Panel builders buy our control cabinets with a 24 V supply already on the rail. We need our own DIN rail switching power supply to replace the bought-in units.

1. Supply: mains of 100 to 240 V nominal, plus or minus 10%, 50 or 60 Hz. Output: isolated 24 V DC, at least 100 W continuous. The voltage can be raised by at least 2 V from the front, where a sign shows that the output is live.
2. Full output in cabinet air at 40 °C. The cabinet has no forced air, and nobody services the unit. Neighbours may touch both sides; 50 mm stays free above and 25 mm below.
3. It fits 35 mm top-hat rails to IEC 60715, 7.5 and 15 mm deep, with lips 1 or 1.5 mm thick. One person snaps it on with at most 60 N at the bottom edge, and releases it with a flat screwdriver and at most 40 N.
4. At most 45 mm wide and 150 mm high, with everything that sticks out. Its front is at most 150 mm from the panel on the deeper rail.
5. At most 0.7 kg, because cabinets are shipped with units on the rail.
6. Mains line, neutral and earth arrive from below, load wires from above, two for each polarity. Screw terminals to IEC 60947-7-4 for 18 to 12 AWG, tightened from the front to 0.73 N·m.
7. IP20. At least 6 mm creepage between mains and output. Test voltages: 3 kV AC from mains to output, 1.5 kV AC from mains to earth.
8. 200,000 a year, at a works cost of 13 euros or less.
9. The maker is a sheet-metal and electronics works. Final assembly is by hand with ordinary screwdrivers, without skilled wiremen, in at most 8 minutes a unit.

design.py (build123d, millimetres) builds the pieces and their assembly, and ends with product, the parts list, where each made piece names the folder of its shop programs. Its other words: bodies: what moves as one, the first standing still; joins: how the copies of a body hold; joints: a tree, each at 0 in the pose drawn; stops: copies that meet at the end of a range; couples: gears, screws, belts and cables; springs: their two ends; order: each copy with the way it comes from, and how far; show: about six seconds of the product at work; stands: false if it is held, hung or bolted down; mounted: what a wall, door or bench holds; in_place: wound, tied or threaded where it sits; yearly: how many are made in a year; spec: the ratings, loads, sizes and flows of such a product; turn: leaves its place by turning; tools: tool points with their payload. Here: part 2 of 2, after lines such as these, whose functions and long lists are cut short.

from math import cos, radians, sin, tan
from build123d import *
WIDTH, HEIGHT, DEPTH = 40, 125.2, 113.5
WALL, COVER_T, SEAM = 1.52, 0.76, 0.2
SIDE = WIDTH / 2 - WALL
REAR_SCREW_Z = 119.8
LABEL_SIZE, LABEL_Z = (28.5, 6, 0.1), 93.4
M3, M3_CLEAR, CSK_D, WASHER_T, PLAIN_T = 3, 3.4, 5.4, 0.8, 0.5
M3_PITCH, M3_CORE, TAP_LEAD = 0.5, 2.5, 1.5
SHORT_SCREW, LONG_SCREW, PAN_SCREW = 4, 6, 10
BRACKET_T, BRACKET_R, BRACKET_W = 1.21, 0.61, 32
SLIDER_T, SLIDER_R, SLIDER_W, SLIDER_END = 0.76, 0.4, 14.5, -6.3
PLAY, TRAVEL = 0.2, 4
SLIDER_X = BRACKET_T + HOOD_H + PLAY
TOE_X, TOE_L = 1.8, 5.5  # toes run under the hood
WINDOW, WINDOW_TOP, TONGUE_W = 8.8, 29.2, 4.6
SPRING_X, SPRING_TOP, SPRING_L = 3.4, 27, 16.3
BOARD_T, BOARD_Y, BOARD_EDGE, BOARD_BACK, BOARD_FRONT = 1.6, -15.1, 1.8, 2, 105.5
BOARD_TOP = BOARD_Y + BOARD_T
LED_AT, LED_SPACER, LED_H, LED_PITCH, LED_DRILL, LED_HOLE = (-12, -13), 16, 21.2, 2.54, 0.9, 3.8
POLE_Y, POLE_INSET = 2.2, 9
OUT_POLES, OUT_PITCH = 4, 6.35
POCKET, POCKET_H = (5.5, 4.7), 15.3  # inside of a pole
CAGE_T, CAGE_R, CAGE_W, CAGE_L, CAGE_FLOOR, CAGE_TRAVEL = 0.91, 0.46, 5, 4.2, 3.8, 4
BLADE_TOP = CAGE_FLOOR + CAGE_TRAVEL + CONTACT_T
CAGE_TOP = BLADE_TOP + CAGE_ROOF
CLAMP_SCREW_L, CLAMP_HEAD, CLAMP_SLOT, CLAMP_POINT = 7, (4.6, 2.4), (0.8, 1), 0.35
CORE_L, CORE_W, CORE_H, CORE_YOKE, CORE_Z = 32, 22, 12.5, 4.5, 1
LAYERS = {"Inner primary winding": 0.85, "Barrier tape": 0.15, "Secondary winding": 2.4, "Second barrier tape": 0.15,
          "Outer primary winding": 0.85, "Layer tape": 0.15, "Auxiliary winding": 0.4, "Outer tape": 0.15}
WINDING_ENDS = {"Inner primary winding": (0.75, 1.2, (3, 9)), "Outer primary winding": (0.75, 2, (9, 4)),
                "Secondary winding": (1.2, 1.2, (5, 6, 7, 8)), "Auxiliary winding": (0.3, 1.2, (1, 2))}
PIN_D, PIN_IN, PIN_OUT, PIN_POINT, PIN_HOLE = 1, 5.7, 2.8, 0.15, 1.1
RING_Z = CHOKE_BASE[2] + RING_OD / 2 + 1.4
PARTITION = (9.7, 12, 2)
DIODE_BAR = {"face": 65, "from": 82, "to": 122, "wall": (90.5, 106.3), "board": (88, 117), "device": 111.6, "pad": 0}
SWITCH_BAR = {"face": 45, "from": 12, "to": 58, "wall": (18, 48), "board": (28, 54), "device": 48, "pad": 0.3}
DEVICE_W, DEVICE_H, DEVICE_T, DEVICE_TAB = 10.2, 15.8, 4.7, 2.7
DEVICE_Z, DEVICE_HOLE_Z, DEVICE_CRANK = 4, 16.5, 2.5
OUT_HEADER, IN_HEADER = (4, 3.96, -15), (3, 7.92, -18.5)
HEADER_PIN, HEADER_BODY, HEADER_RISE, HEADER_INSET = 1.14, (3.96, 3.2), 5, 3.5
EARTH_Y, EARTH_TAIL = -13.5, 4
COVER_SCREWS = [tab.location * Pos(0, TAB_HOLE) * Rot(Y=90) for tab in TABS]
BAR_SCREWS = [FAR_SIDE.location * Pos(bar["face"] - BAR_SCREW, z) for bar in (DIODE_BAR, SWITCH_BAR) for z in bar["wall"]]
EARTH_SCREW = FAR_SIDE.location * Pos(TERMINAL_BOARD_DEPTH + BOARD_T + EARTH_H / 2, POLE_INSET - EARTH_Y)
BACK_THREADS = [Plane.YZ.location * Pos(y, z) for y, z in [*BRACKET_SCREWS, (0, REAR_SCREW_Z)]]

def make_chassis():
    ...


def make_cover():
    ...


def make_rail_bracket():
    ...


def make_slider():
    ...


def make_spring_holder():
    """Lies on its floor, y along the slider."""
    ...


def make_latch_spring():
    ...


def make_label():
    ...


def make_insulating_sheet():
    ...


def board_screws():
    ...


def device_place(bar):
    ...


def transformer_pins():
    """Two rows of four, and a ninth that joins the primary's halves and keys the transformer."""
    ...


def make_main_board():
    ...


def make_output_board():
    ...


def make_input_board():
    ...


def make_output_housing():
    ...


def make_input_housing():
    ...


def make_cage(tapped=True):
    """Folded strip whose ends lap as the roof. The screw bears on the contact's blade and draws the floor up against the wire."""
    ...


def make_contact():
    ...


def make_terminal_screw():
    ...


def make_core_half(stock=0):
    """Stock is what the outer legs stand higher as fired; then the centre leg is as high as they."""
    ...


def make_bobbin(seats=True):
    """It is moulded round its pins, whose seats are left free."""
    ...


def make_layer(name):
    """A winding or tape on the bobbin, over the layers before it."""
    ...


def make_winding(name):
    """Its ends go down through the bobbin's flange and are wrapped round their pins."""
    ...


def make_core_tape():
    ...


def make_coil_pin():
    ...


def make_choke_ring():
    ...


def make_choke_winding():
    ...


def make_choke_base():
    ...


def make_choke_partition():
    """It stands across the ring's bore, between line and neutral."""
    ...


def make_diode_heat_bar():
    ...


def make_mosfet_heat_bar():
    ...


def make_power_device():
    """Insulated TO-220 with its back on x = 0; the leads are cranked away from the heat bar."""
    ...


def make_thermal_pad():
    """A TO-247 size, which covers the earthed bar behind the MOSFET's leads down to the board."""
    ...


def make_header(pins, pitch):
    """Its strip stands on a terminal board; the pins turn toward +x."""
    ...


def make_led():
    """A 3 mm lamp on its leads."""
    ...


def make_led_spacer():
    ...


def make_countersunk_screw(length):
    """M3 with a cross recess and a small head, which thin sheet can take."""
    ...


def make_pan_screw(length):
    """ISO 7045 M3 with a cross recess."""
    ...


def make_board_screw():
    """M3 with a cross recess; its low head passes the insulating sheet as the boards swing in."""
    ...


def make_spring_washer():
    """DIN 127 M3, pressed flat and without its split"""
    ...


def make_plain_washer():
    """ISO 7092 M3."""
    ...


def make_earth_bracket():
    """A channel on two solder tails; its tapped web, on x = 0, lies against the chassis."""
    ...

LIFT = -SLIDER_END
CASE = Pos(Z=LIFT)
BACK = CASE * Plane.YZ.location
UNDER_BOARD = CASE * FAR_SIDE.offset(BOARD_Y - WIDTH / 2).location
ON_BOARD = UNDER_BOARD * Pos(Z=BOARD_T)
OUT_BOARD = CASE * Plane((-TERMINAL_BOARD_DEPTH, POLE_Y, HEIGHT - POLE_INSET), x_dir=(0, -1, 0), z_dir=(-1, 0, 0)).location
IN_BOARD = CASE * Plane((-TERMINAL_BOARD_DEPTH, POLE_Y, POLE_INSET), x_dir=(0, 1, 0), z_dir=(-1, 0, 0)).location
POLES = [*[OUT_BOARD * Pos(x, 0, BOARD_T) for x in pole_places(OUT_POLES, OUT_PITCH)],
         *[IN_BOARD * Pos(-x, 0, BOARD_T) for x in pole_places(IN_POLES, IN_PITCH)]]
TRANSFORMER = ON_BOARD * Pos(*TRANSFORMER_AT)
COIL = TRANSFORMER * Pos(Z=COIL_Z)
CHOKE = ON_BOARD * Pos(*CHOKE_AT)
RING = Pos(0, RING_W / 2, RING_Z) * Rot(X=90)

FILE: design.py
DIODE, MOSFET = (ON_BOARD * Pos(*device_place(bar)) for bar in (DIODE_BAR, SWITCH_BAR))
DEVICE_SEAT = Pos(-DEVICE_TAB, 0, DEVICE_HOLE_Z) * Rot(Y=-90)
HEADER_X = POLE_Y - BOARD_TOP - HEADER_INSET

if __name__ == "__main__":
    cage, contact, terminal_screw = make_cage(), make_contact(), make_terminal_screw()
    core_half, coil_pin, choke_winding = make_core_half(), make_coil_pin(), make_choke_winding()
    short_screw, long_screw = make_countersunk_screw(SHORT_SCREW), make_countersunk_screw(LONG_SCREW)
    pan_screw, board_screw, washer = make_pan_screw(PAN_SCREW), make_board_screw(), make_spring_washer()
    assembly = Compound(children=[
        CASE * make_chassis(),  # Chassis-1
        CASE * make_cover(),  # Cover-1
        CASE * make_rail_bracket(),  # Rail bracket-1
        CASE * make_slider(),  # Slider-1
        BACK * make_spring_holder(),  # Spring holder-1
        CASE * Pos(SPRING_X, 0, SPRING_TOP - SPRING_L) * make_latch_spring(),  # Latch spring-1
        BACK * Pos(0, LABEL_Z) * make_label(),  # Label-1
        UNDER_BOARD * Pos(Z=-SIDE - BOARD_Y) * make_insulating_sheet(),  # Insulating sheet-1
        UNDER_BOARD * make_main_board(),  # Main board-1
        OUT_BOARD * make_output_board(),  # Output board-1
        IN_BOARD * make_input_board(),  # Input board-1
        OUT_BOARD * Pos(Z=BOARD_T) * make_output_housing(),  # Output housing-1
        IN_BOARD * Pos(Z=BOARD_T) * make_input_housing(),  # Input housing-1
        OUT_BOARD * Pos(*LED_AT, BOARD_T) * make_led_spacer(),  # Spacer-1
        OUT_BOARD * Pos(*LED_AT, BOARD_T) * make_led(),  # LED-1
        OUT_BOARD * Pos(HEADER_X, OUT_HEADER[2], BOARD_T) * make_header(*OUT_HEADER[:2]),  # Output header-1
        IN_BOARD * Pos(-HEADER_X, IN_HEADER[2], BOARD_T) * Rot(Z=180) * make_header(*IN_HEADER[:2]),  # Input header-1
        IN_BOARD * Pos(SIDE - POLE_Y, EARTH_Y, BOARD_T) * make_earth_bracket(),  # Earth bracket-1
        CASE * EARTH_SCREW * long_screw,  # Earth screw-1
        *[pole * cage for pole in POLES],  # Cage
        *[pole * contact for pole in POLES],  # Contact
        *[pole * Pos(Z=BLADE_TOP) * terminal_screw for pole in POLES],  # Terminal screw
        TRANSFORMER * make_bobbin(),  # Bobbin-1
        COIL * make_winding("Inner primary winding"),  # Inner primary winding-1
        COIL * make_layer("Barrier tape"),  # Barrier tape-1
        COIL * make_winding("Secondary winding"),  # Secondary winding-1
        COIL * make_layer("Second barrier tape"),  # Second barrier tape-1
        COIL * make_winding("Outer primary winding"),  # Outer primary winding-1
        COIL * make_layer("Layer tape"),  # Layer tape-1
        COIL * make_winding("Auxiliary winding"),  # Auxiliary winding-1
        COIL * make_layer("Outer tape"),  # Outer tape-1
        TRANSFORMER * Pos(Z=CORE_Z) * core_half,  # Core half-1
        TRANSFORMER * Pos(Z=CORE_Z + 2 * CORE_H) * Rot(X=180) * core_half,  # Core half-2
        TRANSFORMER * Pos(Z=CORE_Z + CORE_H) * make_core_tape(),  # Core tape-1
        *[TRANSFORMER * Pos(*place, -PIN_OUT) * coil_pin for place in transformer_pins()],  # Coil pin
        CHOKE * make_choke_base(),  # Choke base-1
        CHOKE * RING * make_choke_ring(),  # Choke ring-1
        CHOKE * Pos(-PARTITION[2] / 2, 0, RING_Z) * Rot(Y=90) * make_choke_partition(),  # Choke partition-1
        *[CHOKE * Rot(Z=turn) * RING * choke_winding for turn in (0, 180)],  # Choke winding
        ON_BOARD * Pos(DIODE_BAR["face"], DIODE_BAR["from"]) * make_diode_heat_bar(),  # Diode heat bar-1
        ON_BOARD * Pos(SWITCH_BAR["face"], SWITCH_BAR["from"]) * make_mosfet_heat_bar(),  # MOSFET heat bar-1
        DIODE * make_power_device(),  # Output diode-1
        MOSFET * make_power_device(),  # MOSFET-1
        MOSFET * make_thermal_pad(),  # Thermal pad-1
        *[device * DEVICE_SEAT * make_plain_washer() for device in (DIODE, MOSFET)],  # Plain washer
        *[device * DEVICE_SEAT * Pos(Z=PLAIN_T + WASHER_T) * pan_screw for device in (DIODE, MOSFET)],  # Device screw
        *[UNDER_BOARD * Pos(*place) * Rot(X=180) * board_screw for place in board_screws()],  # Board screw
        *[CASE * place * long_screw for place in BAR_SCREWS],  # Heat bar screw
        *[CASE * place * Pos(Z=BRACKET_T) * long_screw for place in BACK_THREADS[:2]],  # Bracket screw
        *[CASE * place * short_screw for place in COVER_SCREWS],  # Side screw
        BACK * Pos(0, REAR_SCREW_Z, COVER_T) * washer,  # Spring washer-1
        BACK * Pos(0, REAR_SCREW_Z, COVER_T + WASHER_T) * make_pan_screw(LONG_SCREW),  # Rear screw-1
        DIODE * DEVICE_SEAT * Pos(Z=PLAIN_T) * washer,  # Spring washer-2
        MOSFET * DEVICE_SEAT * Pos(Z=PLAIN_T) * washer,  # Spring washer-3
    ])


def made(name, material, finish, **more):
    return {name: {"folder": name.lower().replace(" ", "_"), "material": material, "finish": finish, **more}}


def countersunk(length):
    thread = {"male": True, "d": M3, "pitch": M3_PITCH, "from": [0, 0, (M3 - CSK_D) / 2], "to": [0, 0, -length]}
    return {"bought": f"countersunk cross-recess screw M3x{length}, small head 5.2 x 1.2, with a thread lock patch",
            "material": "steel", "finish": "nickel", "threads": [thread]}


def copies(name, first, last):
    return [f"{name}-{k}" for k in range(first, last + 1)]


def at(x, y, z):
    return [x, y, z + LIFT]


def terminal_steps(side, poles, entry, more):
    """Each pole is pressed into the housing from below; the finished block is then soldered to its board."""
    return [
        *[{"group": f"pole {k}", "steps": [
            {"put": [f"Contact-{k}"]},
            {"put": [f"Cage-{k}"], "from": [0, 0, entry], "travel": 12},
            {"put": [f"Terminal screw-{k}"], "from": [-1, 0, 0], "travel": 10}]} for k in poles],
        {"group": f"{side} block", "steps": [
            {"put": [f"{side} housing-1"]},
            *[{"put": [f"@pole {k}"], "from": [1, 0, 0], "travel": 25} for k in poles]]},
        {"group": f"{side} terminal", "steps": [
            {"put": [f"{side} board-1"]},
            *[{"put": [part], "from": [-1, 0, 0], "travel": 30} for part in (f"@{side} block", f"{side} header-1", *more)]]}]


POLE_NUMBERS = range(1, len(POLES) + 1)
WOUND = [f"{name}-1" for name in ["Bobbin", *LAYERS]]
COIL_PINS = copies("Coil pin", 1, len(transformer_pins()))
SCREW_TURN = 360 * CAGE_TRAVEL / M3_PITCH

product = {
    "name": "DIN rail switching power supply",
    "yearly": 200000,
    "pieces": {
        **made("Chassis", "aluminium 5052-H32", "aluminium"),
        # the cover's long legs spring apart while its rear flanges pass along the chassis
        **made("Cover", "galvanised steel DX51D", "zinc steel", flexible=True),
        **made("Rail bracket", "steel DC01", "nickel"),
        **made("Slider", "steel DC01", "nickel"),
        **made("Spring holder", "PA6-GF30", "black plastic"),
        **made("Latch spring", "stainless steel 304", "stainless steel"),
        **made("Label", "polyester film", "white plastic"),
        **made("Insulating sheet", "PC V0", "white plastic"),
        **made("Main board", "FR4", "green"),
        **made("Output board", "FR4", "green"),
        **made("Input board", "FR4", "green"),
        **made("Output housing", "PA6 V0", "#3aa56c plastic"),
        **made("Input housing", "PA6 V0", "#3aa56c plastic"),
        **made("Cage", "steel DC01", "zinc steel",
               threads=[{"male": False, "d": M3, "pitch": M3_PITCH, "from": [0, 0, CAGE_TOP], "to": [0, 0, BLADE_TOP]}]),
        **made("Contact", "brass C260", "tin"),
        **made("Terminal screw", "bolt steel 23MnB4", "zinc steel",
               threads=[{"male": True, "d": M3, "pitch": M3_PITCH, "from": [0, 0, CLAMP_POINT], "to": [0, 0, CLAMP_SCREW_L - 0.8]}]),
        **made("Earth bracket", "brass C260", "tin"),
        **made("Bobbin", "bakelite", "black plastic"),
        **made("Inner primary winding", "copper winding", "copper"),
        **made("Outer primary winding", "copper winding", "copper"),
        **made("Auxiliary winding", "copper winding", "copper"),
        **made("Secondary winding", "copper winding", "copper"),
        **made("Layer tape", "insulation winding", "#e6e48c plastic"),
        **made("Barrier tape", "insulation winding", "#e6e48c plastic"),
        **made("Second barrier tape", "insulation winding", "#e6e48c plastic"),
        **made("Outer tape", "insulation winding", "#e6e48c plastic"),
        **made("Core tape", "insulation winding", "#e6e48c plastic"),
        **made("Core half", "ceramic ferrite MnZn", "dark grey"),
        **made("Coil pin", "brass C260", "tin"),
        **made("Choke base", "PBT-GF30 V0", "black plastic"),
        **made("Choke ring", "ceramic ferrite MnZn", "green epoxy"),
        **made("Choke partition", "PC V0", "white plastic"),
        **made("Choke winding", "copper winding", "copper"),
        **made("Diode heat bar", "aluminium 6063-T6", "aluminium"),
        **made("MOSFET heat bar", "aluminium 6063-T6", "aluminium"),
        "Output diode": {"bought": "dual Schottky diode 200 V 20 A, TO-220F, loss 4 W", "material": "epoxy", "finish": "black plastic", "grams": 2},
        "MOSFET": {"bought": "MOSFET 800 V 11 A, TO-220F, loss 4 W", "material": "epoxy", "finish": "black plastic", "grams": 2},
        "Thermal pad": {"bought": "thermal pad TO-247, glass-reinforced silicone 18 x 22 x 0.3, 1.6 W/mK, 4 kV", "material": "silicone", "finish": "grey rubber"},
        **{f"{side} header": {"bought": f"right-angle pin header, {pins} tinned pins 1.14 square at {pitch}, 7 A 250 V",
                              "material": "PA6 V0", "finish": "white plastic", "grams": 1}
           for side, (pins, pitch, _) in (("Output", OUT_HEADER), ("Input", IN_HEADER))},
        "LED": {"bought": "green LED lamp T-1, 2 V 5 mA", "material": "epoxy", "finish": "#30c040 plastic", "grams": 0.2},
        "Spacer": {"bought": f"two-hole nylon spacer 4.5 x {LED_SPACER}", "material": "PA6", "finish": "black plastic"},
        "Device screw": {"bought": f"ISO7045 M3x{PAN_SCREW}"},
        # set with thread lock
        "Board screw": {"bought": f"cross-recess screw M3x{LONG_SCREW}, low head 5.7 x 1.65", "material": "steel", "finish": "zinc steel",
                        "threads": [{"male": True, "d": M3, "pitch": M3_PITCH, "from": [0, 0, 0], "to": [0, 0, -LONG_SCREW]}]},
        "Heat bar screw": countersunk(LONG_SCREW),
        "Bracket screw": countersunk(LONG_SCREW),
        "Side screw": countersunk(SHORT_SCREW),
        "Rear screw": {"bought": f"ISO7045 M3x{LONG_SCREW}", "finish": "nickel"},
        "Spring washer": {"bought": "spring lock washer DIN 127 M3", "material": "spring steel", "finish": "nickel"},
        "Plain washer": {"bought": "small plain washer ISO 7092 M3", "material": "steel", "finish": "zinc steel"},
        "Earth screw": countersunk(LONG_SCREW),
    },
    "bodies": {
        "case": ["Chassis-1"],
        "slider": ["Slider-1"],
        **{f"screw {k}": [f"Terminal screw-{k}"] for k in POLE_NUMBERS},
        **{f"cage {k}": [f"Cage-{k}"] for k in POLE_NUMBERS},
    },
    "joins": [
        ["Label-1", "Chassis-1", "glue"],
        ["Insulating sheet-1", "Chassis-1", "glue"],
        ["Earth bracket-1", "Input board-1", "solder"],
        ["LED-1", "Output board-1", "solder"],
        *[[f"{side} header-1", f"{board} board-1", "solder"] for side in ("Output", "Input") for board in (side, "Main")],
        *[[part, "Main board-1", "solder"] for part in ["Output diode-1", "MOSFET-1", *COIL_PINS, *copies("Choke winding", 1, 2)]],
        *[[f"Contact-{k}", f"{'Output' if k <= OUT_POLES else 'Input'} {part}-1", how]
          for k in POLE_NUMBERS for part, how in (("board", "solder"), ("housing", "press"))],
        *[["Bobbin-1", pin, "overmould"] for pin in COIL_PINS],
        *[[f"{name}-1", f"Coil pin-{k}", "solder"] for name, (*_, pins) in WINDING_ENDS.items() for k in pins],
        *[[outer, inner, "glue"] for inner, outer in zip(WOUND, WOUND[1:])],
        ["Core half-1", "Bobbin-1", "glue"],
        ["Core half-2", "Core half-1", "glue"],
        ["Core tape-1", "Core half-2", "glue"],
        *[[part, "Choke ring-1", "glue"] for part in ["Choke base-1", "Choke partition-1", *copies("Choke winding", 1, 2)]],
    ],
    "joints": [
        {"name": "latch", "type": "slide", "on": "case", "moves": "slider", "at": at(SLIDER_X, 0, WINDOW_TOP), "axis": [0, 0, -1], "range": [0, TRAVEL]},
        *[{"name": f"screw {k}", "type": "hinge", "on": "case", "moves": f"screw {k}", "at": list((pole * Pos(Z=POCKET_H + 1)).position),
           "axis": [1, 0, 0], "range": [0, SCREW_TURN]} for k, pole in enumerate(POLES, 1)],
        *[{"name": f"clamp {k}", "type": "slide", "on": "case", "moves": f"cage {k}", "at": list((pole * Pos(Z=BLADE_TOP)).position),
           "axis": [-1, 0, 0], "range": [0, CAGE_TRAVEL]} for k, pole in enumerate(POLES, 1)],
    ],
    "couples": [{"follows": f"clamp {k}", "drive": f"screw {k}", "ratio": M3_PITCH / 360, "between": [f"Cage-{k}", f"Terminal screw-{k}"]}
                for k in POLE_NUMBERS],
    "stops": [
        {"joint": "latch", "at": 0, "between": ["Slider-1", "Rail bracket-1"]},
        {"joint": "latch", "at": TRAVEL, "between": ["Slider-1", "Spring holder-1"]},
        # an empty cage closes on its contact; in use the wire stops it sooner, and thread friction holds it there
        *[{"joint": f"clamp {k}", "at": end, "between": [f"Cage-{k}", f"Contact-{k}"]} for k in POLE_NUMBERS for end in (0, CAGE_TRAVEL)],
    ],
    "springs": [{"copy": "Latch spring-1", "from": ["case", at(SPRING_X, 0, SPRING_TOP - SPRING_L)], "to": ["slider", at(SPRING_X, 0, SPRING_TOP)]}],
    "order": [
        {"group": "transformer", "steps": [
            {"put": ["Bobbin-1"]},
            {"put": COIL_PINS, "from": [0, -1, 0], "travel": 8},
            *[{"put": [layer], "in_place": "wound"} for layer in WOUND[1:]],
            {"put": ["Core half-1"], "from": [0, -1, 0], "travel": 20},
            {"put": ["Core half-2"], "from": [0, 1, 0], "travel": 20},
            {"put": ["Core tape-1"], "in_place": "wound"}]},
        {"group": "choke", "steps": [
            {"put": ["Choke ring-1"]},
            {"put": ["Choke partition-1"], "from": [0, 0, 1], "travel": 15},
            {"put": copies("Choke winding", 1, 2), "in_place": "wound"},
            {"put": ["Choke base-1"], "from": [0, -1, 0], "travel": 10}]},
        *[{"group": device, "steps": [
            {"put": [f"{bar} heat bar-1"]},
            *[{"put": [part], "from": [1, 0, 0], "travel": 20}
              for part in (*pad, f"{device}-1", f"Plain washer-{k}", f"Spring washer-{k + 1}", f"Device screw-{k}")]]}
          for k, (bar, device, *pad) in enumerate([("Diode", "Output diode"), ("MOSFET", "MOSFET", "Thermal pad-1")], 1)],
        *terminal_steps("Output", POLE_NUMBERS[:OUT_POLES], 1, ["Spacer-1", "LED-1"]),
        *terminal_steps("Input", POLE_NUMBERS[OUT_POLES:], -1, ["Earth bracket-1"]),
        {"group": "boards", "steps": [
            {"put": ["Main board-1"]},
            *[{"put": [f"@{group}"], "from": [0, 1, 0], "travel": 40}
              for group in ("transformer", "choke", "Output diode", "MOSFET", "Output terminal", "Input terminal")],
            {"put": copies("Board screw", 1, 4), "from": [0, -1, 0], "travel": 10}]},
        {"group": "rail clip", "steps": [
            {"put": ["Rail bracket-1"]},
            {"put": ["Slider-1"], "path": [[0, 0, -TOE_L - 0.25], [15, 0, 0]]},
            # the spring lies in the holder's trough and is squeezed as both go in together
            {"put": ["Latch spring-1"], "from": [-1, 0, 0], "travel": 10},
            {"put": ["Spring holder-1"], "from": [-1, 0, 0], "travel": 10}]},
        {"put": ["Chassis-1"]},
        {"put": ["Insulating sheet-1"], "path": [[0, 2, 0], [-DEPTH, 0, 0]]},
        # the boards slide in askew, then swing until the terminal boards' tongues enter the far side
        {"put": ["@boards"], "turn": {"at": at(-WALL / 2, 5, 0), "axis": [0, 0, 1], "angle": 0.95},
         "from": [-1, 0, 0], "travel": 120},
        {"put": [*copies("Heat bar screw", 1, len(BAR_SCREWS)), "Earth screw-1"], "from": [0, 1, 0], "travel": 10},
        # its legs are spread on this way
        {"put": ["Cover-1"], "from": [-1, 0, 0], "travel": 120},
        {"put": copies("Side screw", 1, 2), "from": [0, -1, 0], "travel": 10},
        {"put": ["Side screw-3"], "from": [0, 1, 0], "travel": 10},
        {"put": ["Spring washer-1"], "from": [1, 0, 0], "travel": 10},
        {"put": ["Rear screw-1"], "from": [1, 0, 0], "travel": 10},
        {"put": ["@rail clip"], "from": [1, 0, 0], "travel": 15},
        {"put": copies("Bracket screw", 1, 2), "from": [1, 0, 0], "travel": 20},
        {"put": ["Label-1"], "from": [1, 0, 0], "travel": 15},
    ],
    "show": [
        {"move": {"latch": TRAVEL}, "seconds": 1},
        {"move": {"latch": 0}, "seconds": 0.5},
        {"move": {f"screw {k}": SCREW_TURN / 2 for k in POLE_NUMBERS}, "seconds": 3},
        {"light": True, "seconds": 1.5},
    ],
    "stands": False,
    "mounted": ["Rail bracket-1"],
    "spec": {
        "size": [DEPTH + 13.2, WIDTH, HEIGHT - SLIDER_END], "grams": 600,
        "volts": 230, "amps": 1.3, "hz": 50, "ka": 1.5, "watts": 120, "watts_lost": 17, "cooling": "AN", "ip": 20, "celsius": [-20, 60],
        "mates": [["Rail bracket-1", "DIN foot"]],
        # the bottom swings out first, then the hooks lift off the rail
        "swap": {"pull": [-1, 0, 0], "grip": "Cover-1", "release": "latch", "live": False, "tools": True},
        "loads": [{"joint": "latch", "newtons": 40}],
    },
}
